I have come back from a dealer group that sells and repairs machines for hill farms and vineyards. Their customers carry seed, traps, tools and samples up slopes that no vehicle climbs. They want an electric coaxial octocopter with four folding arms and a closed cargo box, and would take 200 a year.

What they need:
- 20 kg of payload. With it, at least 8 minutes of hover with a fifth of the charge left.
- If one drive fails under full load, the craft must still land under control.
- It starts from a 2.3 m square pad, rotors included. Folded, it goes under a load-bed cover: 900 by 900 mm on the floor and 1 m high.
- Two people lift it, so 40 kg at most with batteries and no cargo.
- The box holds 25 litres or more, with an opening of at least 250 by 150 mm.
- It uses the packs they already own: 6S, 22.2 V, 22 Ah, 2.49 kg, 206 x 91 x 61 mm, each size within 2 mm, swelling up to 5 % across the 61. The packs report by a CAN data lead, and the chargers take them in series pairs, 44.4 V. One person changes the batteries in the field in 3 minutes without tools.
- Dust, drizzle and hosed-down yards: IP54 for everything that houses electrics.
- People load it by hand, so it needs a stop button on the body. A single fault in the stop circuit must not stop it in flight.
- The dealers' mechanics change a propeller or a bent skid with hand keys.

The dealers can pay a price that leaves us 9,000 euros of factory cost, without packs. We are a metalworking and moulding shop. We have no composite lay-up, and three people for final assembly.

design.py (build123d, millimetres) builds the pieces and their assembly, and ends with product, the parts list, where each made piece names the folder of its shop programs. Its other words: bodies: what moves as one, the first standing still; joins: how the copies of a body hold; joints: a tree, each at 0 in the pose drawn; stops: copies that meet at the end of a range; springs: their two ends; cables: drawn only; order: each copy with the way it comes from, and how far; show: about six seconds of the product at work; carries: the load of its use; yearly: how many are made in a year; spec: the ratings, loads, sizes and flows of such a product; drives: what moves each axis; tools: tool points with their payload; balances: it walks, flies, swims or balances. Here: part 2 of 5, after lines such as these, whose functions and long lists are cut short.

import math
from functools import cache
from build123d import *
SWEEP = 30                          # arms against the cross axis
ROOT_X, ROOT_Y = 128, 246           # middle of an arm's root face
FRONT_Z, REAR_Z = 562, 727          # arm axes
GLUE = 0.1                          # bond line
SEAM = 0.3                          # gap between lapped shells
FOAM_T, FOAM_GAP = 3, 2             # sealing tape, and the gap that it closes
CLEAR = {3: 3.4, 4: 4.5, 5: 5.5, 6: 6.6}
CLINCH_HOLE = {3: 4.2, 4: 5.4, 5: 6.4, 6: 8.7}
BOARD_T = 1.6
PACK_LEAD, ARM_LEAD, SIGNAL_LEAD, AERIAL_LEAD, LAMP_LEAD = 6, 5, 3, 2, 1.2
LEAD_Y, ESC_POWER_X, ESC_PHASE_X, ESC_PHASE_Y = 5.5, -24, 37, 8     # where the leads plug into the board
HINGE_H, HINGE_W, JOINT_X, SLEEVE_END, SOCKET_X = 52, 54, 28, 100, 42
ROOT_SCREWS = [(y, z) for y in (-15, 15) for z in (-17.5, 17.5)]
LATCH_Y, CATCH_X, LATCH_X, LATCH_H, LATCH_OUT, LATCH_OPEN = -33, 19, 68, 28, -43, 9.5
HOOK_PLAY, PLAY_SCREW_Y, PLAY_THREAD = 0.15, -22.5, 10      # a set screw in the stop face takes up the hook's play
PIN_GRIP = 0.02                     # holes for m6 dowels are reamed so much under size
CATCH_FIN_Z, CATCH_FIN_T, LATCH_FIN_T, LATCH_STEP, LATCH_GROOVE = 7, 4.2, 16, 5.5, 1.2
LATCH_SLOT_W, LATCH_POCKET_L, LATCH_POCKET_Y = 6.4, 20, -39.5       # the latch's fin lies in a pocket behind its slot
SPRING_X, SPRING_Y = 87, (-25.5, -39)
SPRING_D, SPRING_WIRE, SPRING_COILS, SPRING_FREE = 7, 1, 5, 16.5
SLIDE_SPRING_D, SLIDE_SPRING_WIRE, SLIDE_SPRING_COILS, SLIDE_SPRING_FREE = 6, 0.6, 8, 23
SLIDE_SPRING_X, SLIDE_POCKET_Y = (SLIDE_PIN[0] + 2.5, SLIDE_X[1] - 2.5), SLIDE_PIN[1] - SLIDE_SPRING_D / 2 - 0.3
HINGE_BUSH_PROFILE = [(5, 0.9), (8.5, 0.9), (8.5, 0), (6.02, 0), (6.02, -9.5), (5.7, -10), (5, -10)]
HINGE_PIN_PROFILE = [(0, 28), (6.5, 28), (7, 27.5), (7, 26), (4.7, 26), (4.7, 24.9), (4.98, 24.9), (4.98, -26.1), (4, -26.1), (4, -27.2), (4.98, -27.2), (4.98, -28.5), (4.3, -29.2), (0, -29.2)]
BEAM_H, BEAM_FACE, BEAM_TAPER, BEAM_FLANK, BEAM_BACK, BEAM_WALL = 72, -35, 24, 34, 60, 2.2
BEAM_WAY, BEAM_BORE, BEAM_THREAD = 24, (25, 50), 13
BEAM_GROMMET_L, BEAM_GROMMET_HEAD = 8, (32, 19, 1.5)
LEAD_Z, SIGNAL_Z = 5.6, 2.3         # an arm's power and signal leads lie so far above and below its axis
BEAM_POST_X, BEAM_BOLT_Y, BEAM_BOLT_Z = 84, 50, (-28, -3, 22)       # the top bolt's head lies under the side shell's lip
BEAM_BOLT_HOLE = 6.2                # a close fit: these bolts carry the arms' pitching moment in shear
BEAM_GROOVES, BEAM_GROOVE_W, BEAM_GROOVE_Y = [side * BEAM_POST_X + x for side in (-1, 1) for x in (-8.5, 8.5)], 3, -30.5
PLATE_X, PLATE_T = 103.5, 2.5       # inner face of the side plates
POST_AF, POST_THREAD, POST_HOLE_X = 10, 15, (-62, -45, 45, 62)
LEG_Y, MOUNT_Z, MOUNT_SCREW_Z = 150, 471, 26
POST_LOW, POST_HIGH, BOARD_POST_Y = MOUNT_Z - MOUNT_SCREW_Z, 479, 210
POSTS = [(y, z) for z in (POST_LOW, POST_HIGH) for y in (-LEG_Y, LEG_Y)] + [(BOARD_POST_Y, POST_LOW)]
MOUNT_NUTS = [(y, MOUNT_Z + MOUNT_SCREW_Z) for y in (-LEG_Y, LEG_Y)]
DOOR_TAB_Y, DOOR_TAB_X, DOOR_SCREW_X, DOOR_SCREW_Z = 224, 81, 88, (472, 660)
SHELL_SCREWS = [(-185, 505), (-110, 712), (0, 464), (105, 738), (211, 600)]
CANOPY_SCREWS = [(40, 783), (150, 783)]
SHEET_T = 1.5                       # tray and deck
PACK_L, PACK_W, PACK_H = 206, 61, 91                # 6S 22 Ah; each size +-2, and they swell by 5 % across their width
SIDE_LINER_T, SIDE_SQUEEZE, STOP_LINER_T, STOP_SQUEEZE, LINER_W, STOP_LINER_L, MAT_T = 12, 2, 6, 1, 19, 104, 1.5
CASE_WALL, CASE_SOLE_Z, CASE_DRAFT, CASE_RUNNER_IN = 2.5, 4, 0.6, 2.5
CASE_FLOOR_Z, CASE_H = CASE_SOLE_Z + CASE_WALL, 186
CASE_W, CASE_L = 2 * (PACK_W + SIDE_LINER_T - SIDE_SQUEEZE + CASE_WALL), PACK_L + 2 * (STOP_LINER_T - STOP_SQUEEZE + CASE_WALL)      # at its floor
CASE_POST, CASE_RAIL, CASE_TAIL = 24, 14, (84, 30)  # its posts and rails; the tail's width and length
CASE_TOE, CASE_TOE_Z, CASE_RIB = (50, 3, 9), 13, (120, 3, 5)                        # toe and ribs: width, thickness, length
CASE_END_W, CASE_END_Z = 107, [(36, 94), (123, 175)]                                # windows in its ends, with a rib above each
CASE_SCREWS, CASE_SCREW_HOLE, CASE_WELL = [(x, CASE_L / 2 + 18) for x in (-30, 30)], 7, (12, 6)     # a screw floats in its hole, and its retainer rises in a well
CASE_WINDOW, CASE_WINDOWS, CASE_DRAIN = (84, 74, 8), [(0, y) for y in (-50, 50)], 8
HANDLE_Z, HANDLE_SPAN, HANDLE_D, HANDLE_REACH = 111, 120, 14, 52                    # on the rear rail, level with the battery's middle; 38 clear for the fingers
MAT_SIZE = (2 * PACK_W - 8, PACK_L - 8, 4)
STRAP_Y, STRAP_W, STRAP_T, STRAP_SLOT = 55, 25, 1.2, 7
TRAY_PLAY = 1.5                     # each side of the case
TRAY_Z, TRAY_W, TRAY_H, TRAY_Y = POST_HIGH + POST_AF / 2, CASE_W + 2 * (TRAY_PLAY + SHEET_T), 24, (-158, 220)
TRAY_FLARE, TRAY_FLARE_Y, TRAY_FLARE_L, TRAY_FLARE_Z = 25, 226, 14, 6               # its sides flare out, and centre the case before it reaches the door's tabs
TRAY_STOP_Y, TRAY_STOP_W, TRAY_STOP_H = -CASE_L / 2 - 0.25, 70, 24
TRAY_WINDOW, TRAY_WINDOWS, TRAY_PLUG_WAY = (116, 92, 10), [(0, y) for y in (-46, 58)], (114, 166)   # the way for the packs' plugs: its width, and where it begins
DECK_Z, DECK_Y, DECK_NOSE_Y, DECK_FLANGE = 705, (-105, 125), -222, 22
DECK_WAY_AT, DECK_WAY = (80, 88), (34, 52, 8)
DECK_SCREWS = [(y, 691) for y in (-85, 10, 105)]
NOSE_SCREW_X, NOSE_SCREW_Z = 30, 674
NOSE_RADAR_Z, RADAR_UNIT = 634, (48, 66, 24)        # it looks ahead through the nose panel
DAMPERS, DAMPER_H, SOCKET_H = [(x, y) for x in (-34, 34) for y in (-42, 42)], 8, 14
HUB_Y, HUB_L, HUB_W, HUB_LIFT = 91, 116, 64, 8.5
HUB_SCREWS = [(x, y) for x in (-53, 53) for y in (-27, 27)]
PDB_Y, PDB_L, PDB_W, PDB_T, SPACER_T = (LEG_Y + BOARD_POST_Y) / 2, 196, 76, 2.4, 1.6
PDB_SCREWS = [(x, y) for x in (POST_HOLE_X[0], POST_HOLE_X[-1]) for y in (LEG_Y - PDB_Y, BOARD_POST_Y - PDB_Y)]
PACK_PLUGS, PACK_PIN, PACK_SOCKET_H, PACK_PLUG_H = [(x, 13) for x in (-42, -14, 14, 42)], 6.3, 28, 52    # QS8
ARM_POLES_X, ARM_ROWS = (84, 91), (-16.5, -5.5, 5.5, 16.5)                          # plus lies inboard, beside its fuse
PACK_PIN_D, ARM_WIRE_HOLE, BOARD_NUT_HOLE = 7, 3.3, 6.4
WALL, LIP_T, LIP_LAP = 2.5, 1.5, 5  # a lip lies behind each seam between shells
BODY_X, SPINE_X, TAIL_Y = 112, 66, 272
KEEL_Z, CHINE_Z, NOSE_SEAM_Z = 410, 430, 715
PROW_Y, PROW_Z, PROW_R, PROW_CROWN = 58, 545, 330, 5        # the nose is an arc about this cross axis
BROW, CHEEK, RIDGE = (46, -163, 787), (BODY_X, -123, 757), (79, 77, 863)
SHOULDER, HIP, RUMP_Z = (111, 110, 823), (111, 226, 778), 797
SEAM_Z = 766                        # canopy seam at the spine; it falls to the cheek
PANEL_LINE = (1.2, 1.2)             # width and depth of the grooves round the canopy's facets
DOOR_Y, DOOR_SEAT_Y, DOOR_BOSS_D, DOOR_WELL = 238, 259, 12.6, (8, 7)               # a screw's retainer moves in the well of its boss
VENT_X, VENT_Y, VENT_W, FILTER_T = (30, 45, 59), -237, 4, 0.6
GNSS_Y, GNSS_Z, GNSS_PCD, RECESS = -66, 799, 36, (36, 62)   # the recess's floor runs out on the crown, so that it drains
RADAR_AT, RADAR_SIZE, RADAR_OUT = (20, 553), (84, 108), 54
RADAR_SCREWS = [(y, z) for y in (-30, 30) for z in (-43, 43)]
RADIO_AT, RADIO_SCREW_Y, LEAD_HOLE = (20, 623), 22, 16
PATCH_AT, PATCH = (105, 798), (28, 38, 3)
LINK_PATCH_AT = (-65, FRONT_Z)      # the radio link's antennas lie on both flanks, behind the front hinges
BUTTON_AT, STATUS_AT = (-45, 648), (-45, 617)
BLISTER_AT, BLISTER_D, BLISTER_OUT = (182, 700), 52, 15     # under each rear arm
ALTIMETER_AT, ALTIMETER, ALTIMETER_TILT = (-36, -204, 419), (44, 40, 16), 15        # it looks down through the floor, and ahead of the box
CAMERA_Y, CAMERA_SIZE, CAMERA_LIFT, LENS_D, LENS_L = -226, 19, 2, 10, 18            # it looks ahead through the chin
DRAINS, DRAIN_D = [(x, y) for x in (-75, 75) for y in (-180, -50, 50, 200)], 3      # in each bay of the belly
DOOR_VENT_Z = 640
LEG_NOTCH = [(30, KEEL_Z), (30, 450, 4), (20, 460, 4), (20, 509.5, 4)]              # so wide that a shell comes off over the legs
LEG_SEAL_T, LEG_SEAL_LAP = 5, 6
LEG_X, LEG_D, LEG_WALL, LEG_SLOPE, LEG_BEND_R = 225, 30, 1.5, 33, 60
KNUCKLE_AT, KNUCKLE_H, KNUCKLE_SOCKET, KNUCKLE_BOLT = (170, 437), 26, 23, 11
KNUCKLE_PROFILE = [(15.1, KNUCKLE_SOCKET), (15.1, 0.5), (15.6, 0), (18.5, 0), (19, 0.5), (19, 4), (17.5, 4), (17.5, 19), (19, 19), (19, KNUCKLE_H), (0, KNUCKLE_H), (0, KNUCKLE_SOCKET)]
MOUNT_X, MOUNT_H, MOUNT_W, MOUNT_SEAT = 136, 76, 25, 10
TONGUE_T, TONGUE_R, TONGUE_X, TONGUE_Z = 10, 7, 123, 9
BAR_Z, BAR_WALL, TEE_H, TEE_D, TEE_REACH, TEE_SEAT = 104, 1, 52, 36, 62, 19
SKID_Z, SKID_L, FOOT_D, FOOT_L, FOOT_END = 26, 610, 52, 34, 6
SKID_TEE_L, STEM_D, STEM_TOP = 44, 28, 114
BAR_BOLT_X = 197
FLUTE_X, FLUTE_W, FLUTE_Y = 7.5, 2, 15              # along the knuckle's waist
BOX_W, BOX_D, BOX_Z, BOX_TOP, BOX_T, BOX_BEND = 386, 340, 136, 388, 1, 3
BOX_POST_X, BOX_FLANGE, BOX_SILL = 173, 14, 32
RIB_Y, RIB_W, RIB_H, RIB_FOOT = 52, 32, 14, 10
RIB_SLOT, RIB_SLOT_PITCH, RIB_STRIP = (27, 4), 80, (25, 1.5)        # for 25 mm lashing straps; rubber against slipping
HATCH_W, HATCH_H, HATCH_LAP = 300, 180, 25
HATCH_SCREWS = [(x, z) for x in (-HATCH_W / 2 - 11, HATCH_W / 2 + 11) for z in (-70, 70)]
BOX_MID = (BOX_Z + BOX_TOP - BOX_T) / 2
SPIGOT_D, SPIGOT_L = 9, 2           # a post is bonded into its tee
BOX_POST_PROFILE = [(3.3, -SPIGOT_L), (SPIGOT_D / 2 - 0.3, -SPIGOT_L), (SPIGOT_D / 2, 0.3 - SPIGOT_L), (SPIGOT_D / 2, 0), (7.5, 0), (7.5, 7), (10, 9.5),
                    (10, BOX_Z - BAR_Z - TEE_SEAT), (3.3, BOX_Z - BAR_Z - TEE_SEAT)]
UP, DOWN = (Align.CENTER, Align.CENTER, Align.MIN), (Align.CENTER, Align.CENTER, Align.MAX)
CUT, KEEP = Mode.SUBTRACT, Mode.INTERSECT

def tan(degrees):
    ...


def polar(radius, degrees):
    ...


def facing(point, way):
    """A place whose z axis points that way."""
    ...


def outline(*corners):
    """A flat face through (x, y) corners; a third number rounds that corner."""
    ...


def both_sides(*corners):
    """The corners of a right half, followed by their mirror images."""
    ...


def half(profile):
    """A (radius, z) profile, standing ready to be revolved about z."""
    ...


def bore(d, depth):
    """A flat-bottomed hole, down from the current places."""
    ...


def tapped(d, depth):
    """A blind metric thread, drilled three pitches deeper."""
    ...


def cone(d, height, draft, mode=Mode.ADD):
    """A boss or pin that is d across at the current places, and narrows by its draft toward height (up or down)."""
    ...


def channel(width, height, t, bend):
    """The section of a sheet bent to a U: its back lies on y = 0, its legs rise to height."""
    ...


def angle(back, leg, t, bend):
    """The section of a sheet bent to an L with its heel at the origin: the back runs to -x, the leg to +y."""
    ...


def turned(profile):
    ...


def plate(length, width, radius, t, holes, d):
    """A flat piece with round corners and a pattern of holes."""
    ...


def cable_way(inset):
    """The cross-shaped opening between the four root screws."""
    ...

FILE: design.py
@cache
def make_slide_spring():
    return ring(SLIDE_SPRING_D - 2 * SLIDE_SPRING_WIRE, SLIDE_SPRING_D, SLIDE_SPRING_X[1] - SLIDE_SPRING_X[0])


@cache
def make_latch():
    """Three hooks catch the root's pin. The ramp lets them snap over it, and a thumb on the tail frees them."""
    side, bar, tooth = -HINGE_W / 2 - 0.05, LATCH_Y - 3.1, CATCH_X - 3 - HOOK_PLAY
    with BuildPart() as latch:
        with BuildSketch():
            add(outline((8, LATCH_OUT, 1.5), (102, LATCH_OUT, 1.5), (102, LATCH_Y + 0.6), (96, LATCH_Y + 0.6), (92, -35, 3), (77, -35, 3),
                        (LATCH_X + 5, -28, 3), (LATCH_X - 5, -28, 3), (58, -34, 3), (46, -34, 3), (42, side), (36, side), (32, bar, 3),
                        (tooth, bar, 2.8), (tooth, LATCH_Y + 3.5), (tooth - 2, LATCH_Y + 3.5), (8, bar)))
        extrude(amount=LATCH_H / 2, both=True)
        with BuildSketch(Plane.XZ.offset(20)):
            with Locations((16, 0)), GridLocations(0, 2 * CATCH_FIN_Z, 1, 2):
                SlotOverall(36, CATCH_FIN_T + 1.2)
            with Locations((LATCH_X, 0)):
                SlotOverall(25, LATCH_SLOT_W)
            with Locations((96, 0)), GridLocations(0, LATCH_H, 1, 2):
                Rectangle(36, 2 * LATCH_STEP)
        extrude(amount=25, mode=CUT)
        with BuildSketch(Plane.XZ.offset(-LATCH_POCKET_Y)):
            with Locations((LATCH_X, 0)):
                RectangleRounded(LATCH_POCKET_L, LATCH_FIN_T + 0.4, 2.6)
        extrude(amount=-15, mode=CUT)
        with BuildSketch(Plane.XZ.offset(-LATCH_OUT)):
            with Locations((90, 0)):
                Rectangle(40, LATCH_SLOT_W)
        extrude(amount=-LATCH_GROOVE, mode=CUT)
        with Locations((LATCH_X, LATCH_Y)):
            Hole((5 - PIN_GRIP) / 2)
        with Locations(facing((SPRING_X, LATCH_Y, 0), (0, 1, 0))):
            bore(SPRING_D + 1, LATCH_Y - SPRING_Y[1])
    return latch.part


@cache
def make_latch_spring():
    return ring(SPRING_D - 2 * SPRING_WIRE, SPRING_D, SPRING_Y[0] - SPRING_Y[1])


@cache
def make_hinge_bush():
    """Both bushes of a sleeve are reamed once more, in line, after pressing."""
    return turned(HINGE_BUSH_PROFILE)


@cache
def make_hinge_pin():
    """Hardened and ground: with the latch it carries the arm's lift, 350 N m at proof."""
    return turned(HINGE_PIN_PROFILE)


# ================================================================ Frame
BEAM_ENDS = [Location((-ROOT_X, 0, 0), (0, 0, 180 + SWEEP)), Location((ROOT_X, 0, 0), (0, 0, -SWEEP))]
BEAM_POCKETS = [(140, BEAM_H - 2 * BEAM_WALL, BEAM_FACE + BEAM_WALL), (2 * PLATE_X - 20, 65, BEAM_FACE + 7)]    # length, height, floor


@cache
def make_cross_beam():
    """Carries two arms. In front its face is the band across the nose; at the rear its tapered ends show beside the fuselage."""
    dx, dy = polar(HINGE_W / 2, 90 - SWEEP)
    with BuildPart() as beam:
        with BuildSketch():
            add(outline(*both_sides((BEAM_POST_X - 13, BEAM_FACE, 2), (BEAM_POST_X - 7, BEAM_FACE + 2, 5.3), (BEAM_POST_X, BEAM_FACE - 3, 6), (BEAM_POST_X + 8, BEAM_FACE + 3, 5.3),
                                    (BEAM_POST_X + 13, BEAM_FACE + 3, 2), (ROOT_X - dx, -dy), (ROOT_X + dx, dy), (ROOT_X + dx - (BEAM_FLANK - dy) / tan(SWEEP), BEAM_FLANK, 3),
                                    (PLATE_X, BEAM_FLANK, 5.3), (PLATE_X, BEAM_BACK), (PLATE_X - 10, BEAM_BACK), (PLATE_X - 10, 36, 11), (70, 12, 11))))
        extrude(amount=BEAM_H / 2, both=True)
        with Locations(*[(x, BEAM_GROOVE_Y) for x in BEAM_GROOVES]):    # each side of the two posts
            Box(BEAM_GROOVE_W, 10, BEAM_H, align=(Align.CENTER, Align.MAX, Align.CENTER), mode=CUT)
        for length, height, floor in BEAM_POCKETS:
            with BuildSketch(Plane.XZ.offset(-floor)):
                RectangleRounded(length, height, 10.5)
            extrude(amount=floor - BEAM_BACK, mode=CUT)
        for end in BEAM_ENDS:
            for side in (-1, 1):
                taper = outline((0, side * HINGE_H / 2), (0, side * BEAM_H / 2), (-BEAM_TAPER, side * BEAM_H / 2))
                extrude(end * (Plane.XZ * taper), amount=1.5 * HINGE_W, both=True, mode=CUT)
            extrude(end * (Plane.YZ * cable_way(0)), amount=-BEAM_WAY, mode=CUT)
            with Locations(end * facing((0, 0, 0), (1, 0, 0))):
                bore(*BEAM_BORE)
            with Locations(*[end * facing((0, y, z), (1, 0, 0)) for y, z in ROOT_SCREWS]):
                tapped(6, BEAM_THREAD)
        with Locations(*[facing((side * PLATE_X, BEAM_BOLT_Y, z), (side, 0, 0)) for side in (-1, 1) for z in BEAM_BOLT_Z]):
            bore(6, 12)
    return beam.part


@cache
def make_beam_grommet():
    """Shuts a beam's cable way, which stands open with the arm folded, and grips the arm's leads."""
    r, (length, width, t) = BEAM_BORE[0] / 2, BEAM_GROMMET_HEAD
    with BuildPart() as grommet:
        revolve(half([(0, 0), (r + 0.4, 0), (r + 0.4, 1.5 - BEAM_GROMMET_L), (r - 0.4, -BEAM_GROMMET_L), (0, -BEAM_GROMMET_L)]), Axis.Z)
        with BuildSketch():
            SlotOverall(length, width)
        extrude(amount=t)
        with GridLocations(2 * LEAD_Y, 2 * LEAD_Z, 2, 2):
            Hole(ARM_LEAD / 2)
        with GridLocations(0, 2 * SIGNAL_Z, 1, 2):
            Hole(SIGNAL_LEAD / 2)
    return grommet.part


BEAM_BOLTS = [(way * (ROOT_Y - BEAM_BOLT_Y), level + z) for way, level in ((-1, FRONT_Z), (1, REAR_Z)) for z in BEAM_BOLT_Z]
SKIN_SCREWS = SHELL_SCREWS + CANOPY_SCREWS
PLATE_HOLES = [(BEAM_BOLTS, BEAM_BOLT_HOLE), (POSTS, CLEAR[5]), (MOUNT_NUTS, CLINCH_HOLE[5]), (DECK_SCREWS, CLEAR[3]), (SKIN_SCREWS, CLINCH_HOLE[3])]


@cache
def make_right_plate():
    """Trussed side of the frame."""
    front, rear = -ROOT_Y + BEAM_BOLT_Y - 10, DOOR_TAB_Y - 6.5
    with BuildPart() as side:
        with BuildSketch(Plane.YZ.offset(PLATE_X)):
            add(outline((-168, 435, 6), (rear, 435, 4), (rear, 682, 4), (-front, 688, 2), (-front, 765, 4), (160, 792, 10), (30, 792, 10),
                        (-122, 724, 10), (front, 600, 6), (front, 520, 6)))
            for window in ([(-128, 458), (-16, 458), (-128, 528)], [(16, 458), (128, 458), (128, 528)],
                           [(0, 474), (178, 574), (178, 600), (95, 670), (-55, 670), (-112, 606), (-112, 540)],
                           [(168, 458), (204, 458), (204, 526), (168, 526)], [(-142, 644), (-108, 644), (-84, 672), (-122, 672)],
                           [(-70, 708), (84, 708), (84, 768), (40, 768)], [(124, 708), (164, 671), (164, 754), (124, 768)]):
                add(outline(*[(y, z, 8) for y, z in window]), mode=CUT)
            for holes, d in PLATE_HOLES:
                with Locations(*holes):
                    Circle(d / 2, mode=CUT)
        extrude(amount=PLATE_T)
        for z in DOOR_SCREW_Z:                                      # tabs for the battery door
            heel = Plane((PLATE_X + PLATE_T, DOOR_TAB_Y, z), x_dir=(0, 1, 0), z_dir=(0, 0, 1))
            extrude(heel * angle(9, PLATE_X + PLATE_T - DOOR_TAB_X, PLATE_T, PLATE_T), amount=11, both=True)
            with Locations(facing((DOOR_SCREW_X, DOOR_TAB_Y, z), (0, 1, 0))):
                bore(CLINCH_HOLE[4], PLATE_T)
    return side.part


@cache
def make_left_plate():
    with BuildPart() as side:
        add(mirror(make_right_plate(), Plane.YZ, mode=Mode.PRIVATE))
    return side.part


@cache
def make_frame_post():
    with BuildPart() as post:
        with BuildSketch(Plane.YZ):
            RegularPolygon(POST_AF / 2, 6, major_radius=False)
        extrude(amount=PLATE_X, both=True)
        with Locations(*[facing((side * PLATE_X, 0, 0), (side, 0, 0)) for side in (-1, 1)]):
            tapped(5, POST_THREAD)
        for places, d in ((POST_HOLE_X[1:3], 4), (POST_HOLE_X[::3], CLEAR[4])):
            with Locations(*[(x, 0) for x in places]):
                Hole(d / 2)
    return post.part


TRAY_SCREWS = [(x, y) for x in POST_HOLE_X[1:3] for y in (-LEG_Y, LEG_Y)]


@cache
def make_battery_tray():
    """A channel from post to post, and on to the tail door: the battery case slides in it."""
    (front, rear), stop, (way_w, way_y) = TRAY_Y, TRAY_STOP_Y - SHEET_T, TRAY_PLUG_WAY
    with BuildPart() as tray:
        extrude(Plane.XZ.offset(-rear) * channel(TRAY_W, TRAY_H, SHEET_T, SHEET_T), amount=rear - front)
        with BuildSketch():
            with Locations((0, (stop + 7 + front) / 2)):            # the stop is bent up from this gap
                Rectangle(TRAY_STOP_W + 6, stop + 7 - front)
            with Locations(*TRAY_WINDOWS):
                RectangleRounded(*TRAY_WINDOW)
            with Locations((0, rear)):
                RectangleRounded(way_w, 2 * (rear - way_y), 8)
            with Locations(*CASE_SCREWS):
                Circle(CLINCH_HOLE[5] / 2)
            with Locations(*TRAY_SCREWS):
                Circle(CLEAR[4] / 2)
        extrude(amount=SHEET_T, mode=CUT)
        heel = Plane((0, stop, 0), x_dir=(0, -1, 0), z_dir=(-1, 0, 0))
        extrude(heel * angle(10, TRAY_STOP_H, SHEET_T, SHEET_T), amount=TRAY_STOP_W / 2, both=True)
        with BuildSketch(Plane.XZ.offset(-stop)):                   # window for the case's toe
            with Locations((0, SHEET_T + CASE_TOE_Z - 0.5)):
                RectangleRounded(CASE_TOE[0] + 2 * TRAY_PLAY + 2, CASE_TOE[1] + 1.4, 1)
        extrude(amount=-SHEET_T, mode=CUT)
        (out, aft), (thick_x, thick_y), w = polar(TRAY_FLARE_L, 90 - TRAY_FLARE), polar(SHEET_T, -TRAY_FLARE), TRAY_W / 2
        with BuildSketch(Plane.XY.offset(TRAY_FLARE_Z)):
            tip = (w - SHEET_T + out, TRAY_FLARE_Y + aft)
            add(outline((w - SHEET_T, rear - 1), (w, rear - 1), (w, TRAY_FLARE_Y - SHEET_T * tan(TRAY_FLARE / 2), SHEET_T), (tip[0] + thick_x, tip[1] + thick_y),
                        tip, (w - SHEET_T, TRAY_FLARE_Y, 2 * SHEET_T)))
            mirror(about=Plane.YZ)
        extrude(amount=TRAY_H - TRAY_FLARE_Z)
    return tray.part


def case_body(inset):
    """The battery case's outer form, or with an inset the room inside it."""
    with BuildPart() as body:
        with BuildSketch(Plane.XY.offset(CASE_SOLE_Z + inset)):
            RectangleRounded(CASE_W - 2 * inset, CASE_L - 2 * inset, 5 - inset)
        extrude(amount=CASE_H - CASE_SOLE_Z - inset, taper=-CASE_DRAFT)
    return body.part


def case_lean(z):
    return (z - CASE_SOLE_Z) * tan(CASE_DRAFT)


@cache
def make_battery_case(drilled=True):
    """An open cage for the four packs; z = 0 is the foot of its runners."""
    end, (tail_w, tail_l), (well_d, well_h) = CASE_L / 2, CASE_TAIL, CASE_WELL
    ribs = [(way, lintel + CASE_RIB[1], CASE_RIB) for way in (-1, 1) for _, lintel in CASE_END_Z]
    with BuildPart() as case:
        add(case_body(0))
        for way, z, (width, thick, length) in [*ribs, (-1, CASE_TOE_Z, CASE_TOE)]:
            with BuildSketch(Plane((0, way * (end + case_lean(z) - 0.5), z), x_dir=(1, 0, 0), z_dir=(0, way, 0))):
                RectangleRounded(width, thick, 1.2)
            extrude(amount=length, taper=3)
        with BuildSketch(Plane.XY.offset(well_h)):
            add(outline(*both_sides((tail_w / 2 + 1, end - 1), (tail_w / 2, end + tail_l, 8))))
        extrude(amount=CASE_WALL, taper=-1)
        add(case_body(CASE_WALL), mode=CUT)
        with BuildSketch(Plane.XY.offset(CASE_SOLE_Z)):             # runners lift it over the tray's screws
            with GridLocations(CASE_W - 2 * CASE_RUNNER_IN, 0, 2, 1):
                SlotOverall(CASE_L - 10, CASE_WALL, rotation=90)
        extrude(amount=-CASE_SOLE_Z, taper=2)
        with Locations(*[(x, y, well_h) for x, y in CASE_SCREWS]):  # the thumb screws tighten on two hollow feet
            cone(well_d + 2 * CASE_WALL, -well_h, 2)
            cone(well_d, -well_h, -2, CUT)
            cone(CASE_SCREW_HOLE, CASE_WALL, 1, CUT)
        with Locations(*[facing((x, end + case_lean(HANDLE_Z) + 1, HANDLE_Z), (0, 1, 0)) for x in (-HANDLE_SPAN / 2, HANDLE_SPAN / 2)]):
            bore(CLEAR[5], CASE_WALL + 2)
        with BuildSketch(Plane.YZ):                                 # each side is a truss
            top, low, post = CASE_H - CASE_RAIL, CASE_FLOOR_Z + CASE_RAIL, end - CASE_POST
            add(outline((9 - post, low, 5), (post - 9, low, 5), (0, top - CASE_RAIL, 5)))
            for way in (-1, 1):
                add(outline((way * post, low + CASE_RAIL, 5), (way * post, top, 5), (way * 9, top, 5)))
        extrude(amount=CASE_W, both=True, mode=CUT)
        with BuildSketch(Plane.XZ):                                 # the leads leave at these windows
            for sill, lintel in CASE_END_Z:
                with Locations((0, (sill + lintel) / 2)):
                    RectangleRounded(CASE_END_W, lintel - sill, 8)
        extrude(amount=CASE_L, both=True, mode=CUT)
        with BuildSketch():
            with Locations(*CASE_WINDOWS):
                RectangleRounded(*CASE_WINDOW)
            with GridLocations(2 * PACK_W + STRAP_SLOT, 2 * STRAP_Y, 2, 2):     # slots for the straps, which move out as the packs swell
                Rectangle(STRAP_SLOT, STRAP_W + 2)
            if drilled:
                Circle(CASE_DRAIN / 2)
        extrude(amount=CASE_FLOOR_Z, mode=CUT)
    return case.part


@cache
def make_battery_mat():
    """Keeps the packs from chafing on the case's floor."""
    with BuildPart() as mat:
        with BuildSketch():
            RectangleRounded(*MAT_SIZE)
            with Locations(*CASE_WINDOWS):
                RectangleRounded(*CASE_WINDOW, mode=CUT)
        extrude(amount=MAT_T)
    return mat.part


DECK_WAYS = [(side * DECK_WAY_AT[0], DECK_WAY_AT[1]) for side in (-1, 1)]


@cache
def make_deck():
    """Avionics deck; z = 0 is its top."""
    middle, length = sum(DECK_Y) / 2, DECK_Y[1] - DECK_Y[0]
    with BuildPart() as deck:
        upside_down = Plane((0, middle, 0), x_dir=(1, 0, 0), z_dir=(0, 1, 0))
        extrude(upside_down * channel(2 * PLATE_X, DECK_FLANGE, SHEET_T, SHEET_T), amount=length / 2, both=True)
        with BuildSketch():
            add(outline(*both_sides((42, DECK_NOSE_Y + 8), (42, -170), (80, DECK_Y[0]), (80, DECK_Y[0] + 5))))
        extrude(amount=-SHEET_T)
        heel = Plane((0, DECK_NOSE_Y, 0), x_dir=(0, -1, 0), z_dir=(1, 0, 0))
        extrude(heel * angle(10, DECK_Z - NOSE_RADAR_Z + RADAR_UNIT[0] / 2, SHEET_T, SHEET_T), amount=42, both=True)
        with BuildSketch():
            add(outline(*both_sides((24, -202, 8), (24, -165, 8), (52, -112, 8))))
            RectangleRounded(48, 96, 8)
            with Locations((0, HUB_Y)):
                RectangleRounded(HUB_L - 26, HUB_W - 18, 8)
            with Locations(*DECK_WAYS):                             # ways for the leads
                RectangleRounded(*DECK_WAY)
            with Locations(*DAMPERS, *[(x, HUB_Y + y) for x, y in HUB_SCREWS]):
                Circle(CLINCH_HOLE[3] / 2)
        extrude(amount=-SHEET_T, mode=CUT)
        with Locations(*[facing((side * PLATE_X, y, z - DECK_Z), (side, 0, 0)) for side in (-1, 1) for y, z in DECK_SCREWS]):
            bore(CLINCH_HOLE[3], SHEET_T)
        with Locations(*[facing((side * NOSE_SCREW_X, DECK_NOSE_Y, NOSE_SCREW_Z - DECK_Z), (0, -1, 0)) for side in (-1, 1)]):
            bore(CLEAR[4], SHEET_T)
        with Locations(facing((0, DECK_NOSE_Y, NOSE_RADAR_Z - DECK_Z), (0, -1, 0))):
            bore(30, SHEET_T)
    return deck.part


@cache
def make_damped_tray():
    with BuildPart() as tray:
        add(plate(82, 98, 7, SHEET_T, DAMPERS, CLEAR[3]))
        with BuildSketch():
            RectangleRounded(32, 54, 6)
        extrude(amount=SHEET_T, mode=CUT)
    return tray.part

@cache
def make_signal_hub():
    return plate(HUB_L, HUB_W, 3, BOARD_T, HUB_SCREWS, 3.2)


@cache
def make_distribution_board():
    with BuildPart() as board:
        add(plate(PDB_L, PDB_W, 3, PDB_T, PDB_SCREWS, BOARD_NUT_HOLE))
        with Locations(*PACK_PLUGS), GridLocations(2 * PACK_PIN, 0, 2, 1):
            Hole(PACK_PIN_D / 2)
        with Locations(*[(side * x, y) for side in (-1, 1) for x in ARM_POLES_X for y in ARM_ROWS]):
            Hole(ARM_WIRE_HOLE / 2)
    return board.part


# ================================================================ Fuselage skin
def facet(a, b, c):
    """The plane through three corners, looking out of the fuselage."""
    a, b, c = Vector(a), Vector(b), Vector(c)
    normal = (b - a).cross(c - a).normalized()
    return a, normal if normal.dot(a - Vector(0, 0, PROW_Z)) > 0 else -normal


TAIL_CORNERS = [(SPINE_X, TAIL_Y), (BODY_X, TAIL_Y - BODY_X + SPINE_X)]
CHINE = CHINE_Z - KEEL_Z
FACETS = [
    facet(BROW, RIDGE, (0, *RIDGE[1:])),                                                    # crown
    facet(BROW, CHEEK, RIDGE),                                                              # temple
    facet(CHEEK, SHOULDER, RIDGE),                                                          # shoulder
    facet(SHOULDER, HIP, RIDGE),                                                            # rear shoulder
    facet(RIDGE, (0, *RIDGE[1:]), (0, TAIL_Y, RUMP_Z)),                                     # rear roof
    facet(CHEEK, (BODY_X, 0, CHEEK[2]), (BODY_X - 1, 0, CHEEK[2] + 60)),                    # the canopy's side, with its draft
    facet((0, TAIL_Y, CHEEK[2]), (9, TAIL_Y, CHEEK[2]), (0, TAIL_Y - 4, RUMP_Z)),           # the canopy's tail
    facet(*[(*p, CHEEK[2]) for p in TAIL_CORNERS], (SPINE_X, TAIL_Y - 6, RUMP_Z)),
    facet(*[(*p, CHEEK[2]) for p in TAIL_CORNERS], (*TAIL_CORNERS[0], CHINE_Z)),            # tail corner
    facet((BODY_X, 0, CHINE_Z), (BODY_X, 9, CHINE_Z), (BODY_X - CHINE, 0, KEEL_Z)),         # chines
    facet((0, -248, CHINE_Z), (9, -248, CHINE_Z), (0, -248 + CHINE, KEEL_Z)),
    facet((SPINE_X, -245, CHINE_Z), (BODY_X, -195, CHINE_Z), (SPINE_X, -245 + 1.4 * CHINE, KEEL_Z)),
    facet((0, TAIL_Y, CHINE_Z), (9, TAIL_Y, CHINE_Z), (0, TAIL_Y - CHINE, KEEL_Z)),
    facet(*[(*p, CHINE_Z) for p in TAIL_CORNERS], (SPINE_X, TAIL_Y - 1.4 * CHINE, KEEL_Z)),
]
PROW_AXIS = Axis((0, PROW_Y, PROW_Z), (-1, 0, 0))


def prow_plane(degrees):
    """A plane through the nose's axis, so far above level: x across, y out along the radius."""
    y, z = polar(1, degrees)
    return Plane((0, PROW_Y, PROW_Z), x_dir=(1, 0, 0), z_dir=Vector(1, 0, 0).cross(Vector(0, -y, z)))


@cache
def hull(inset):
    """The fuselage's outer form, or with an inset the room inside it."""
    edge = PROW_R - PROW_CROWN - inset * 1.01
    spine = SPINE_X - inset * 0.4
    with BuildPart() as body:
        with Locations((0, TAIL_Y - inset, KEEL_Z + inset)):
            Box(2 * (BODY_X - inset), 2 * TAIL_Y + 10, 460, align=(Align.CENTER, Align.MAX, Align.MIN))
        with BuildSketch(prow_plane(-32)):                          # a crowned spine between two cheeks
            with BuildLine():
                ThreePointArc((-spine, edge), (0, PROW_R - inset), (spine, edge))
                Polyline((spine, edge), (spine + 60, edge - 60), (spine + 60, 480), (-spine - 60, 480), (-spine - 60, edge - 60), (-spine, edge))
            make_face()
        revolve(axis=PROW_AXIS, revolution_arc=94, mode=CUT)
        for point, normal in FACETS:
            for side in (1, -1) if abs(normal.X) > 1e-6 else (1,):
                p, n = Vector(side * point.X, point.Y, point.Z), Vector(side * normal.X, normal.Y, normal.Z)
                split(bisect_by=Plane(p - n * inset, z_dir=n), keep=Keep.BOTTOM)
    return body.part


def room(x, y, z):
    """A block between two values of each coordinate."""
    return Solid.make_box(x[1] - x[0], y[1] - y[0], z[1] - z[0], Plane((x[0], y[0], z[0])))


def prism(y, *corners):
    """An (x, z) outline, drawn out between two values of y."""
    return Solid.extrude((Plane.XZ.offset(-y[0]) * outline(*corners)).face(), (0, y[1] - y[0], 0))


FAR = 400
ACROSS, ALONG, HEIGHT = (-FAR, FAR), (-FAR, FAR), (300, 1000)
BEAM_Y = ROOT_Y - BEAM_FLANK - FOAM_GAP
FRONT_BAND, REAR_BAND = [(z - BEAM_H / 2 - FOAM_GAP, z + BEAM_H / 2 + FOAM_GAP) for z in (FRONT_Z, REAR_Z)]
BELLY_TOP = CHINE_Z + 1
LIP_IN = WALL + SEAM + LIP_T


@cache
def layer(outer, inner):
    """What lies between two depths under the fuselage's skin."""
    return hull(outer) - hull(inner)


def lip(root, lap):
    """It grows from the inside of a shell within root, and lies behind the next shell within lap."""
    return (layer(WALL / 2, LIP_IN) & root) + (layer(WALL + SEAM, LIP_IN) & lap)


@cache
def beam_seal(way, z):
    """Foam tape all round a cross beam, where canopy, nose panel, shells, belly and door meet it"""
    tape, beam = [room(ACROSS, sorted((way * (ROOT_Y - BEAM_FLANK - t), way * FAR)), (z - BEAM_H / 2 - t, z + BEAM_H / 2 + t)) for t in (FOAM_T, 0)]
    with BuildPart() as seal:
        add(layer(SEAM, LIP_IN))
        add(tape - beam, mode=KEEP)
    return seal.part


def seam_z(x):
    return SEAM_Z + (CHEEK[2] - SEAM_Z) * (x - SPINE_X) / (BODY_X - SPINE_X)


def canopy_trim():
    """All that lies under the canopy's rim."""
    sides = [prism((-FAR, BEAM_Y), (side * (SPINE_X - SEAM - 0.9), NOSE_SEAM_Z - 1), (side * (SPINE_X - SEAM), SEAM_Z + SEAM), (side * 180, seam_z(180) + SEAM), (side * 180, NOSE_SEAM_Z - 1)) for side in (-1, 1)]
    return [room(ACROSS, ALONG, (HEIGHT[0], NOSE_SEAM_Z + SEAM)), room(ACROSS, (BEAM_Y, FAR), (HEIGHT[0], REAR_BAND[1])), *sides]


def antenna_recess(grow):
    with BuildPart() as recess:
        for rise in (0, 50):
            with BuildSketch(Plane.XY.offset(GNSS_Z - grow + rise)):
                with Locations((0, GNSS_Y)):
                    Ellipse(*[r + grow - 1 + rise * tan(3) for r in RECESS])
        loft()
    return recess.part


GNSS_SCREWS = [(x, GNSS_Y + y) for x, y in (polar(GNSS_PCD / 2, 90 + 120 * k) for k in range(3))]


SPINE_CORNER = (SPINE_X, PROW_Y - math.sqrt((PROW_R - PROW_CROWN) ** 2 - (SEAM_Z - PROW_Z) ** 2), SEAM_Z)


def panel_lines():
    """Grooves along the brow, and round the crown and the temples."""
    (width, depth), right = PANEL_LINE, [(BROW, RIDGE), (SPINE_CORNER, BROW), (CHEEK, RIDGE)]
    lines = [((-BROW[0], *BROW[1:]), BROW)] + [[(side * x, y, z) for x, y, z in line] for line in right for side in (-1, 1)]
    section = outline(*both_sides((width / 2, -depth), (width / 2 + 0.3, 2))).face()
    runs = [(Vector(start), Vector(end) - Vector(start)) for start, end in lines]
    return [Solid.extrude(Plane(start, x_dir=(-run.Y, run.X, 0), z_dir=(run.X, run.Y, 0)) * section, run) for start, run in runs]


@cache
def make_canopy(drilled=True):
    with BuildPart() as inside:
        add(antenna_recess(WALL))
        for side in (-1, 1):                                        # ribs under the screw heads, which bear on the side plates
            for y, z in CANOPY_SCREWS:
                with BuildSketch(Plane.XY.offset(z - 12)):
                    with Locations((side * (PLATE_X + PLATE_T + 5.25), y)), GridLocations(0, 5, 1, 2):
                        Rectangle(10, 1.2)
                extrude(amount=60, taper=-0.6)
    with BuildPart() as canopy:
        add(hull(0))
        add(hull(WALL) - inside.part, mode=CUT)
        add(antenna_recess(0), mode=CUT)
        add(canopy_trim(), mode=CUT)
        add(panel_lines(), mode=CUT)
        with Locations(*[(x, y, GNSS_Z) for x, y in GNSS_SCREWS]):
            bore(CLEAR[3], WALL)
        with Locations((0, GNSS_Y, GNSS_Z)):
            bore(10, WALL)
        if drilled:
            with Locations(*[facing((side * BODY_X, y, z), (side, 0, 0)) for side in (-1, 1) for y, z in CANOPY_SCREWS]):
                bore(CLEAR[3], 4)
            with Locations(*[facing((side * BODY_X, *PATCH_AT), (side, 0, 0)) for side in (-1, 1)]):
                bore(CLEAR[3], 4)
    return canopy.part


def nose_lip_room(low, high):
    """Across the nose between the side shells' lips, from so far above the nose panel's top to so far."""
    x = SPINE_X - LIP_LAP - SEAM
    return room((-x, x), (-FAR, 0), (NOSE_SEAM_Z + low, NOSE_SEAM_Z + high))


@cache
def make_nose_panel():
    with BuildPart() as bosses:
        with Locations(*[facing((side * NOSE_SCREW_X, DECK_NOSE_Y, NOSE_SCREW_Z), (0, -1, 0)) for side in (-1, 1)]):
            cone(8, 30, -1)
    with BuildPart() as nose:
        add(hull(0))
        add(hull(WALL) - bosses.part, mode=CUT)
        add(room((SEAM - SPINE_X, SPINE_X - SEAM), (-FAR, 0), (FRONT_BAND[1], NOSE_SEAM_Z)), mode=KEEP)
        add(lip(nose_lip_room(-2, 0), nose_lip_room(0, LIP_LAP)))
        with Locations(*[facing((side * NOSE_SCREW_X, DECK_NOSE_Y, NOSE_SCREW_Z), (0, -1, 0)) for side in (-1, 1)]):
            cone(3.5, 19, 0.6, CUT)
    return nose.part


def belly_trim():
    """All that lies above the belly's rim; the chin rises to the front beam."""
    chin = prism((-FAR, -150), *both_sides((SPINE_X - SEAM, BELLY_TOP), (SPINE_X - SEAM - 1, FRONT_BAND[0])))
    return [room(ACROSS, ALONG, (BELLY_TOP, HEIGHT[1])) - chin]


BELLY_SEAT = POST_LOW - POST_AF / 2


def belly_wells():
    with BuildPart() as wells:
        with Locations(*[(x, y, BELLY_SEAT - WALL) for x, y in TRAY_SCREWS]):
            cone(9, KEEL_Z - BELLY_SEAT, -2)
            cone(CLEAR[4] + 0.1, WALL, 1)
    return wells.part


ALTIMETER_SEAT = Location(ALTIMETER_AT, (-ALTIMETER_TILT, 0, 0))
CAMERA = Location(Plane((0, CAMERA_Y, KEEL_Z + WALL + CAMERA_LIFT + CAMERA_SIZE / 2), x_dir=(1, 0, 0), z_dir=(0, 1, 0)))


def lens_way(beyond=0):
    """The camera's hole, in the shadow under the chin"""
    with BuildPart() as way:
        with Locations(CAMERA):
            cone(LENS_D + 2 * GLUE, -LENS_L - 6 - beyond, -0.6)
    return way.part


def belly_lip():
    """It stands behind the side shells and the door. It ends at the chin, and at the leg seals, which close the seam there"""
    nose_r = PROW_R - PROW_CROWN - 1                                # the cheeks overhang, so the lip stands 1 further back there
    cheek = [(x, PROW_Y - math.sqrt((nose_r + SPINE_X - x) ** 2 - (PROW_Z - BELLY_TOP) ** 2)) for x in (SPINE_X, BODY_X)]
    rim = outline(*both_sides(*cheek, *TAIL_CORNERS[::-1]))
    with BuildPart() as rail:
        for outer, height in ((WALL + SEAM + 0.2, LIP_LAP), (WALL / 2, -LIP_LAP)):
            with BuildSketch(Plane.XY.offset(BELLY_TOP)):
                for inset, mode in ((outer, Mode.ADD), (LIP_IN + 0.3, CUT)):
                    add(offset(rim, -inset, kind=Kind.INTERSECTION, mode=Mode.PRIVATE), mode=mode)
                Rectangle(2 * SPINE_X + 6, FAR, align=(Align.CENTER, Align.MAX), mode=CUT)
                with GridLocations(0, 2 * LEG_Y, 1, 2):
                    Rectangle(FAR, 2 * (LEG_NOTCH[0][0] + LEG_SEAL_LAP), mode=CUT)
            extrude(amount=height, dir=(0, 0, 1), taper=1 if height > 0 else 0)
        add(hull(WALL / 4), mode=KEEP)
    return rail.part


@cache
def make_belly():
    with BuildPart() as inside:
        with BuildSketch(Plane.XY.offset(KEEL_Z)):                  # ribs
            with GridLocations(0, 100, 1, 3):
                Rectangle(2 * BODY_X, 1.6)
        extrude(amount=10, taper=1)
        with BuildSketch(Plane.XY.offset(KEEL_Z)):                  # two sloping ribs carry the height radar
            with Locations(ALTIMETER_AT[:2]), GridLocations(ALTIMETER[0] - 6, 0, 2, 1):
                Rectangle(1.8, ALTIMETER[1] - 2)
        extrude(amount=16, taper=0.6)
        with Locations(ALTIMETER_SEAT):
            Box(2 * ALTIMETER[0], 2 * ALTIMETER[1], ALTIMETER[2], align=UP, mode=CUT)
        with BuildSketch(Plane.XY.offset(KEEL_Z)):                  # two more lift the camera out of the wet
            with Locations((0, CAMERA_Y + 10)), GridLocations(CAMERA_SIZE - 9, 0, 2, 1):
                Rectangle(2, 18)
        extrude(amount=WALL + CAMERA_LIFT)
    with BuildPart() as belly:
        add(hull(0))
        add(hull(WALL) - inside.part, mode=CUT)
        add(belly_trim(), mode=CUT)
        add(belly_lip())
        with Locations(*[(x, y, KEEL_Z + WALL) for x, y in DRAINS]):
            bore(DRAIN_D, WALL)
        with Locations(*[(x, y, BELLY_SEAT) for x, y in TRAY_SCREWS]):     # bosses up to the frame posts
            cone(9 + 2 * WALL - 0.6, KEEL_Z + 1 - BELLY_SEAT, -2)
        add(belly_wells(), mode=CUT)
        with BuildSketch(Plane.XY.offset(KEEL_Z - 1)):              # air inlets under the chin
            with Locations(*[(side * x, VENT_Y) for side in (-1, 1) for x in VENT_X]):
                SlotOverall(11, VENT_W, rotation=90)
        extrude(amount=CHINE, taper=1, mode=CUT)
        add(lens_way(), mode=CUT)
    return belly.part


def side_trim():
    """All that lies beyond the right shell's edges."""
    kept = prism((-FAR, DOOR_Y - FOAM_GAP), (SPINE_X, BELLY_TOP + SEAM), (180, BELLY_TOP + SEAM), (180, seam_z(180)), (SPINE_X, SEAM_Z))
    return [room(ACROSS, ALONG, HEIGHT) - kept, room(ACROSS, (-FAR, -BEAM_Y), FRONT_BAND), room(ACROSS, (BEAM_Y, FAR), (REAR_BAND[0], HEIGHT[1]))]


def side_wells():
    with BuildPart() as wells:
        with Locations(*[facing((PLATE_X + PLATE_T + WALL, y, z), (1, 0, 0)) for y, z in SHELL_SCREWS]):
            cone(6.6, 5, -3)
            cone(CLEAR[3] + 0.1, -WALL, 1)
    return wells.part


def side_lip_room(low, high):
    """Along the right shell's top seam, from so far above it to so far."""
    return prism((-FAR, BEAM_Y - 1.5), *[(x, seam_z(x) + rise) for x, rise in ((SPINE_X, low), (180, low), (180, high), (SPINE_X, high))])


def side_lips():
    """Lips under the canopy, the nose panel and the chin, which keep rain out."""
    r, tip = PROW_R - PROW_CROWN - WALL - 1, SPINE_X - LIP_LAP
    with BuildPart() as lips:
        for start, arc in ((-20.3, 16.4), (10, 32.3)):
            revolve(prow_plane(start) * outline((tip, r - 0.15), (SPINE_X + 2.5, r), (SPINE_X + 2.5, r - 2), (tip, r - 1.7)), PROW_AXIS, arc)
        add(lip(side_lip_room(-4, 0), side_lip_room(0, LIP_LAP)))
    return lips.part


def blister(inset):
    """The round boss under a rear arm, or with an inset the room inside it."""
    r, out = BLISTER_D / 2 - inset, BLISTER_OUT - inset
    with BuildPart() as boss:
        revolve(half([(0, -inset - 1), (r + (inset + 1) * tan(5), -inset - 1), (r - out * tan(5), out, 12 - inset), (0, out)]), Axis.Z)
    return facing((BODY_X, *BLISTER_AT), (1, 0, 0)) * boss.part


@cache
def side_shell():
    """The right shell, without the holes for its fittings."""
    with BuildPart() as inside:
        with Locations(*[facing((PLATE_X + PLATE_T, y, z), (1, 0, 0)) for y, z in SHELL_SCREWS]):
            cone(10.6, 5, -3)
        with BuildSketch(Plane.YZ.offset(BODY_X - 1)):              # ribs
            with Locations((0, 590)), GridLocations(190, 0, 2, 1):
                Rectangle(1.5, 250)
        extrude(amount=-4.4, taper=1)
    with BuildPart() as shell:
        add([hull(0), blister(0)])
        add([hull(WALL) - inside.part, blister(WALL)], mode=CUT)
        add(side_trim(), mode=CUT)
        add(side_lips())
        add(side_wells(), mode=CUT)
        with Locations(facing((BODY_X, *LINK_PATCH_AT), (1, 0, 0))):
            bore(CLEAR[3], WALL)
        with BuildSketch(Plane.YZ.offset(PLATE_X)):                 # notches for the leg mounts
            with GridLocations(2 * LEG_Y, 0, 2, 1):
                add(outline(*both_sides(*LEG_NOTCH)))
        extrude(amount=10, mode=CUT)
    return shell.part


LEG_SEAL_OUTLINE = both_sides((LEG_NOTCH[0][0] + LEG_SEAL_LAP, CHINE_Z - MOUNT_Z, 2),
                              *[(y + LEG_SEAL_LAP, z - MOUNT_Z + LEG_SEAL_LAP, r) for y, z, r in LEG_NOTCH[1:]])


@cache
def make_leg_seal():
    """Foam round a leg mount, squeezed between side plate and shell; it closes the shell's notch"""
    with BuildPart() as seal:
        with BuildSketch():
            add(outline(*LEG_SEAL_OUTLINE))
            Rectangle(MOUNT_W, MOUNT_H, mode=CUT)
        extrude(amount=LEG_SEAL_T)
    return seal.part


@cache
def make_right_shell(drilled=True):
    with BuildPart() as shell:
        add(side_shell())
        if drilled:
            with Locations(facing((BODY_X, *RADIO_AT), (1, 0, 0))):
                bore(LEAD_HOLE, WALL)
        with Locations(*[facing((BODY_X, RADIO_AT[0] + y, RADIO_AT[1]), (1, 0, 0)) for y in (-RADIO_SCREW_Y, RADIO_SCREW_Y)]):
            bore(CLEAR[3], WALL)
    return shell.part


@cache
def make_left_shell(drilled=True):
    radar = [((RADAR_AT[0] + y, RADAR_AT[1] + z), 3.2) for y, z in RADAR_SCREWS]
    with BuildPart() as shell:
        add(mirror(side_shell(), Plane.YZ, mode=Mode.PRIVATE))
        for at, d in [(BUTTON_AT, 16.2), (STATUS_AT, 8), *radar] + [(RADAR_AT, LEAD_HOLE)] * drilled:
            with Locations(facing((-BODY_X, *at), (-1, 0, 0))):
                bore(d, WALL)
    return shell.part


DOOR_SCREWS = [(side * DOOR_SCREW_X, z) for side in (-1, 1) for z in DOOR_SCREW_Z]
DOOR_SEAL_Z = (BELLY_TOP + LIP_LAP, REAR_BAND[0])                   # from the belly's lip to the rear beam's seal


def door_holes():
    with BuildPart() as holes:
        with Locations(*[facing((x, DOOR_TAB_Y, z), (0, 1, 0)) for x, z in DOOR_SCREWS]):
            cone(5.3, DOOR_SEAT_Y - DOOR_TAB_Y, 0.6)
            cone(*DOOR_WELL, 1)
    return holes.part


@cache
def make_tail_door():
    """The packs come out behind it"""
    with BuildPart() as door:
        add(hull(0))
        add(hull(WALL), mode=CUT)
        add(room(ACROSS, (DOOR_Y, FAR), (BELLY_TOP + SEAM, REAR_BAND[0])), mode=KEEP)
        wall = TAIL_Y + SPINE_X - DOOR_SCREW_X - WALL
        with Locations(*[facing((x, wall, z), (0, 1, 0)) for x, z in DOOR_SCREWS]):
            cone(DOOR_BOSS_D, DOOR_SEAT_Y - wall, 1)
            cone(DOOR_BOSS_D, DOOR_TAB_Y - wall, 1)
        add(door_holes(), mode=CUT)
        with BuildSketch(Plane.XZ.offset(-TAIL_Y)):                 # air outlets
            with Locations((0, DOOR_VENT_Z)), GridLocations(52, 11, 2, 5):
                SlotOverall(42, VENT_W)
        extrude(amount=WALL, mode=CUT)
    return door.part


@cache
def make_door_seal():
    """Foam tape on a side edge of the door; z = 0 is its middle"""
    outer, inner = [TAIL_Y + SPINE_X - DOOR_Y - depth * math.sqrt(2) for depth in (SEAM, LIP_IN)]
    with BuildPart() as seal:
        extrude(outline((inner, DOOR_Y), (inner + FOAM_T, DOOR_Y - FOAM_T), (outer + FOAM_T, DOOR_Y - FOAM_T), (outer, DOOR_Y)), amount=(DOOR_SEAL_Z[1] - DOOR_SEAL_Z[0]) / 2, both=True)
    return seal.part


@cache
def radar_body(inset):
    """The faceted blister on the left flank; z = 0 is the shell."""
    w, h = RADAR_SIZE
    with BuildPart() as body:
        for z, less, corner in ((0, 0, 12), (29, 1, 12), (RADAR_OUT - inset, 20, 7)):
            x, y, c = w / 2 - less - inset * (1.2 if z else 1), h / 2 - less - inset * (1.2 if z else 1), corner - 0.6 * inset
            if z > 29:
                x, y = x + inset * 0.7, y + inset * 0.7
            with BuildSketch(Plane.XY.offset(z)):
                add(outline(*both_sides((x - c, -y), (x, c - y), (x, y - c), (x - c, y))))
        loft(ruled=True)
    return body.part


@cache
def make_radar_cover():
    with BuildPart() as bosses:
        with Locations(*RADAR_SCREWS):
            cone(6, RADAR_OUT, -0.6)
    with BuildPart() as cover:
        add(radar_body(0))
        add(radar_body(2) - bosses.part, mode=CUT)
        with Locations(*RADAR_SCREWS):
            cone(2.4, 24, 0.6, CUT)
    return cover.part


# ================================================================ Landing gear (the right side; y = 0 is the leg's plane)
LEG_WAY = Vector(-polar(1, LEG_SLOPE)[0], 0, polar(1, LEG_SLOPE)[1])            # up the leg's sloping end
KNUCKLE = Location(Plane((KNUCKLE_AT[0], 0, KNUCKLE_AT[1]), x_dir=(LEG_WAY.Z, 0, -LEG_WAY.X), z_dir=LEG_WAY))
LEG_TOP = KNUCKLE.position + LEG_WAY * KNUCKLE_SOCKET
LEG_KNEE = Vector(LEG_X, 0, KNUCKLE_AT[1] - (LEG_X - KNUCKLE_AT[0]) * tan(LEG_SLOPE))
LEG_END = Vector(LEG_X, 0, BAR_Z - TEE_H / 2)


def on_knuckle(x, z):
    """A point of the leg's plane, as the knuckle sees it."""
    return (KNUCKLE.inverse() * Pos(x, 0, z)).position


TONGUE_HOLES = [on_knuckle(TONGUE_X, MOUNT_Z + z) for z in (-TONGUE_Z, TONGUE_Z)]


@cache
def make_leg_mount():
    """Clevis on the side plate; the origin is the middle of its back."""
    depth = MOUNT_X - PLATE_X - PLATE_T
    with BuildPart() as mount:
        with BuildSketch(Plane.XZ):
            add(outline((0, -MOUNT_H / 2), (depth, -MOUNT_H / 2, 5), (depth, MOUNT_H / 2, 5), (0, MOUNT_H / 2)))
        extrude(amount=MOUNT_W / 2, both=True)
        with BuildSketch(Plane.YZ):
            RectangleRounded(TONGUE_T + 0.2, 41, 4.2)
        extrude(amount=depth, mode=CUT)
        with Locations(*[facing((depth, 0, z), (1, 0, 0)) for z in (-MOUNT_SCREW_Z, MOUNT_SCREW_Z)]):
            bore(9, depth - MOUNT_SEAT)
            bore(CLEAR[5], depth)
        with Locations(*[facing((TONGUE_X - PLATE_X - PLATE_T, MOUNT_W / 2, z), (0, 1, 0)) for z in (-TONGUE_Z, TONGUE_Z)]):
            bore(CLEAR[5], MOUNT_W / 2)
            bore(5, MOUNT_W)
    return mount.part


@cache
def make_knuckle():
    """Socket for the leg, with a tongue into the mount; z runs up the leg."""
    heel, back = MOUNT_Z - TONGUE_Z - TONGUE_R, TONGUE_X - TONGUE_R
    edge = [(MOUNT_X + 1.5, heel), (back, heel), (back, MOUNT_Z + TONGUE_Z + TONGUE_R * tan(45 + LEG_SLOPE / 2))]
    with BuildPart() as knuckle:
        revolve(half(KNUCKLE_PROFILE), Axis.Z)
        tongue = outline((-14, 25), (-14, KNUCKLE_H), (-9, KNUCKLE_H, 3.2), *[(p.X, p.Z, TONGUE_R - 1) for p in (on_knuckle(x, z) for x, z in edge)],
                         (13, KNUCKLE_H, 3.2), (17, KNUCKLE_H), (17, 25))
        extrude(Plane.XZ * tongue, amount=TONGUE_T / 2, both=True)
        with Locations(*[facing(hole, (0, 1, 0)) for hole in TONGUE_HOLES], facing((0, 0, KNUCKLE_BOLT), (0, 1, 0))):
            Hole(5.1 / 2)
        waist = [z for _, z in KNUCKLE_PROFILE[6:8]]
        for way in (-1, 1):
            with BuildSketch(Plane.XZ.offset(way * FLUTE_Y)):
                with Locations((0, sum(waist) / 2)), GridLocations(2 * FLUTE_X, 0, 2, 1):
                    SlotOverall(waist[1] - waist[0], FLUTE_W, rotation=90)
            extrude(amount=way * 4, mode=CUT)
    return knuckle.part


@cache
def make_leg():
    with BuildPart() as leg:
        with BuildLine() as path:
            FilletPolyline(LEG_END, LEG_KNEE, LEG_TOP, radius=LEG_BEND_R)
        with BuildSketch(Plane(LEG_END)):
            Circle(LEG_D / 2)
            Circle(LEG_D / 2 - LEG_WALL, mode=CUT)
        sweep(path=path.line)
        with Locations(KNUCKLE * facing((0, 0, KNUCKLE_BOLT), (0, 1, 0))):
            Hole(5.1 / 2)
        with Locations(facing((LEG_X, 0, BAR_Z), (0, 1, 0))):
            Hole(3.4 / 2)
    return leg.part


def straight_tube(length, *holes):
    """A tube along x, drilled along z; each pair of holes is (distance from the middle, diameter)."""
    with BuildPart() as tube:
        with BuildSketch(Plane.YZ):
            Circle(LEG_D / 2)
            Circle(LEG_D / 2 - BAR_WALL, mode=CUT)
        extrude(amount=length / 2, both=True)
        for x, d in holes:
            with GridLocations(2 * x, 0, 2, 1):
                Hole(d / 2)
    return tube.part


BAR_L, BAR_HOLES = 2 * LEG_X - LEG_D - 2, [(BOX_POST_X, CLEAR[6]), (BAR_BOLT_X, CLEAR[4])]


@cache
def make_crossbar():
    """Bolted into its tees, so that each side of the gear comes off by itself."""
    return straight_tube(BAR_L, *BAR_HOLES)


@cache
def make_skid():
    return straight_tube(SKID_L, (LEG_Y, CLEAR[4]))


def tee_socket(beyond=0):
    """The crossbar's socket in the leg tee."""
    with BuildPart() as socket:
        with Locations(facing((0, 0, 0), (-1, 0, 0))):
            cone(LEG_D, TEE_REACH + beyond, -0.5)
    return socket.part


def sleeve_bore(length):
    with BuildPart() as pins:
        for way in (-1, 1):
            cone(LEG_D + 2 * GLUE, way * length / 2, -0.6)
    return pins.part


def sleeve_profile(length):
    """A moulded sleeve for a 30 mm tube, drafted both ways from its middle."""
    r, end = LEG_D / 2 + GLUE, length / 2
    return [(r, 0), (r + end * tan(0.6), -end), (TEE_D / 2 - end * tan(0.6), -end), (TEE_D / 2 + 0.2, 0), (TEE_D / 2 - end * tan(0.6), end), (r + end * tan(0.6), end)]


@cache
def make_leg_tee(drilled=True):
    """Joins crossbar and leg, and seats the box's post; the origin is where their axes meet."""
    socket, through = tee_socket(), sleeve_bore(TEE_H)
    with BuildPart() as tee:
        revolve(half(sleeve_profile(TEE_H)), Axis.Z)
        with Locations(facing((0, 0, 0), (-1, 0, 0))):
            Cylinder(TEE_D / 2 - 0.3, TEE_REACH, align=UP)
        for way in (-1, 1):
            with Locations((BOX_POST_X - LEG_X, 0, way * TEE_SEAT)):
                cone(14, -way * 6, -3)
                cone(SPIGOT_D + 2 * GLUE, -way * (SPIGOT_L + GLUE), 1, CUT)
        for hollow in (socket, through):
            add(hollow, mode=CUT)
        if drilled:
            for x, d in BAR_HOLES:
                with Locations((x - LEG_X, 0)):
                    Hole(d / 2)
            with Locations(facing((0, TEE_D, 0), (0, 1, 0))):
                bore(CLEAR[4], TEE_D)
    return tee.part


def stem_core(beyond=0):
    """The hollow in the skid tee's stem."""
    with BuildPart() as core:
        with Locations(facing((0, 0, 0), (0, 1, 0))):
            cone(LEG_D - 2 * LEG_WALL - 7, STEM_TOP - SKID_Z + beyond, -0.5)
    return core.part


@cache
def make_skid_tee(drilled=True):
    """A ring on the skid (z), with a stem (y) that plugs the leg."""
    shoulder, top, plug = LEG_END.Z - SKID_Z, STEM_TOP - SKID_Z, LEG_D / 2 - LEG_WALL - GLUE
    with BuildPart() as tee:
        revolve(half(sleeve_profile(SKID_TEE_L)), Axis.Z)
        revolve(outline((0, 0), (STEM_D / 2 - 0.5, 0), (STEM_D / 2 - 0.5, shoulder - 16), (STEM_D / 2 + 0.5, shoulder - 15), (STEM_D / 2 + 0.5, shoulder),
                        (plug, shoulder), (plug, top - 1), (plug - 1, top), (0, top)), Axis.Y)
        add(sleeve_bore(SKID_TEE_L), mode=CUT)
        add(stem_core(), mode=CUT)
        if drilled:
            with Locations(facing((0, 0, 0), (1, 0, 0))):
                Hole(CLEAR[4] / 2)
            with Locations((0, BAR_Z - SKID_Z, LEG_D)):
                bore(3.4, LEG_D)
    return tee.part


FOOT_PROFILE = [(0, FOOT_END), (FOOT_D / 2 - 4, FOOT_END), (FOOT_D / 2, FOOT_END - 4, 2), (FOOT_D / 2, FOOT_END - 16, 4), (FOOT_D / 2 - 7, FOOT_END - FOOT_L),
                (LEG_D / 2 + 0.6, FOOT_END - FOOT_L), (LEG_D / 2 + GLUE, FOOT_END - FOOT_L + 2), (LEG_D / 2 + GLUE, 0), (0, 0)]


@cache
def make_foot():
    """Rubber cap, bonded on; z = 0 is the skid's end."""
    return turned(FOOT_PROFILE)


BOX_BOLTS = [(x, y) for x in (-BOX_POST_X, BOX_POST_X) for y in (-LEG_Y, LEG_Y)]
RIB_L = BOX_W - 2 * (BOX_T + BOX_BEND + 1)


@cache
def make_box_post():
    return turned(BOX_POST_PROFILE)


@cache
def make_box_shell():
    w, lip = BOX_W / 2, BOX_W / 2 - BOX_FLANGE - 4
    with BuildPart() as shell:
        with BuildSketch(Plane.XZ):
            add(outline(*both_sides((w, BOX_Z, BOX_BEND + BOX_T), (w, BOX_TOP, BOX_BEND + BOX_T), (lip, BOX_TOP), (lip, BOX_TOP - BOX_T),
                                    (w - BOX_T, BOX_TOP - BOX_T, BOX_BEND), (w - BOX_T, BOX_Z + BOX_T, BOX_BEND))))
        extrude(amount=BOX_D / 2, both=True)
        with Locations(*[(x, y, BOX_Z + BOX_T) for x, y in BOX_BOLTS]):
            bore(CLEAR[6], BOX_T)
    return shell.part


@cache
def make_box_rib():
    """Hat section, bonded across the floor, which is too thin to carry the load alone"""
    w, t, r = RIB_W / 2, BOX_T, 1.5 * BOX_T
    with BuildPart() as rib:
        with BuildSketch(Plane.YZ):
            add(outline(*both_sides((w - t, RIB_H - t, r), (w - t, 0, r + t), (w + RIB_FOOT, 0), (w + RIB_FOOT, t), (w, t, r), (w, RIB_H, r + t))))
        extrude(amount=RIB_L / 2, both=True)
        with BuildSketch(Plane.XZ):
            with Locations((0, RIB_H / 2)), GridLocations(RIB_SLOT_PITCH, 0, 5, 1):
                SlotOverall(*RIB_SLOT)
        extrude(amount=RIB_W, both=True, mode=CUT)
    return rib.part


@cache
def make_box_front():
    """A pan, bonded into the shell; the origin is the middle of its face, and its flanges point to +y."""
    w, low, high = BOX_W / 2 - BOX_T - GLUE, BOX_Z + BOX_T - BOX_MID, BOX_TOP - BOX_T - GLUE - BOX_MID
    with BuildPart() as pan:
        extrude(Pos(0, 0, low + 3) * channel(2 * w, BOX_FLANGE, BOX_T, BOX_T), amount=high - low - 6)
        for z, way, leg in ((low, -1, BOX_SILL), (high, 1, BOX_FLANGE)):
            heel = Plane((0, 0, z), x_dir=(0, 0, way), z_dir=(-way, 0, 0))
            extrude(heel * angle(6, leg, BOX_T, BOX_T), amount=w - 3, both=True)
        with Locations(*[(x, BOX_D / 2 - LEG_Y, low + BOX_T) for x in (-BOX_POST_X, BOX_POST_X)]):
            bore(CLINCH_HOLE[6], BOX_T)
    return pan.part


@cache
def make_box_back():
    with BuildPart() as pan:
        add(make_box_front())
        with BuildSketch(Plane.XZ):
            RectangleRounded(HATCH_W, HATCH_H, 15)
            with Locations(*HATCH_SCREWS):
                Circle(CLINCH_HOLE[4] / 2)
        extrude(amount=-BOX_T, mode=CUT)
    return pan.part
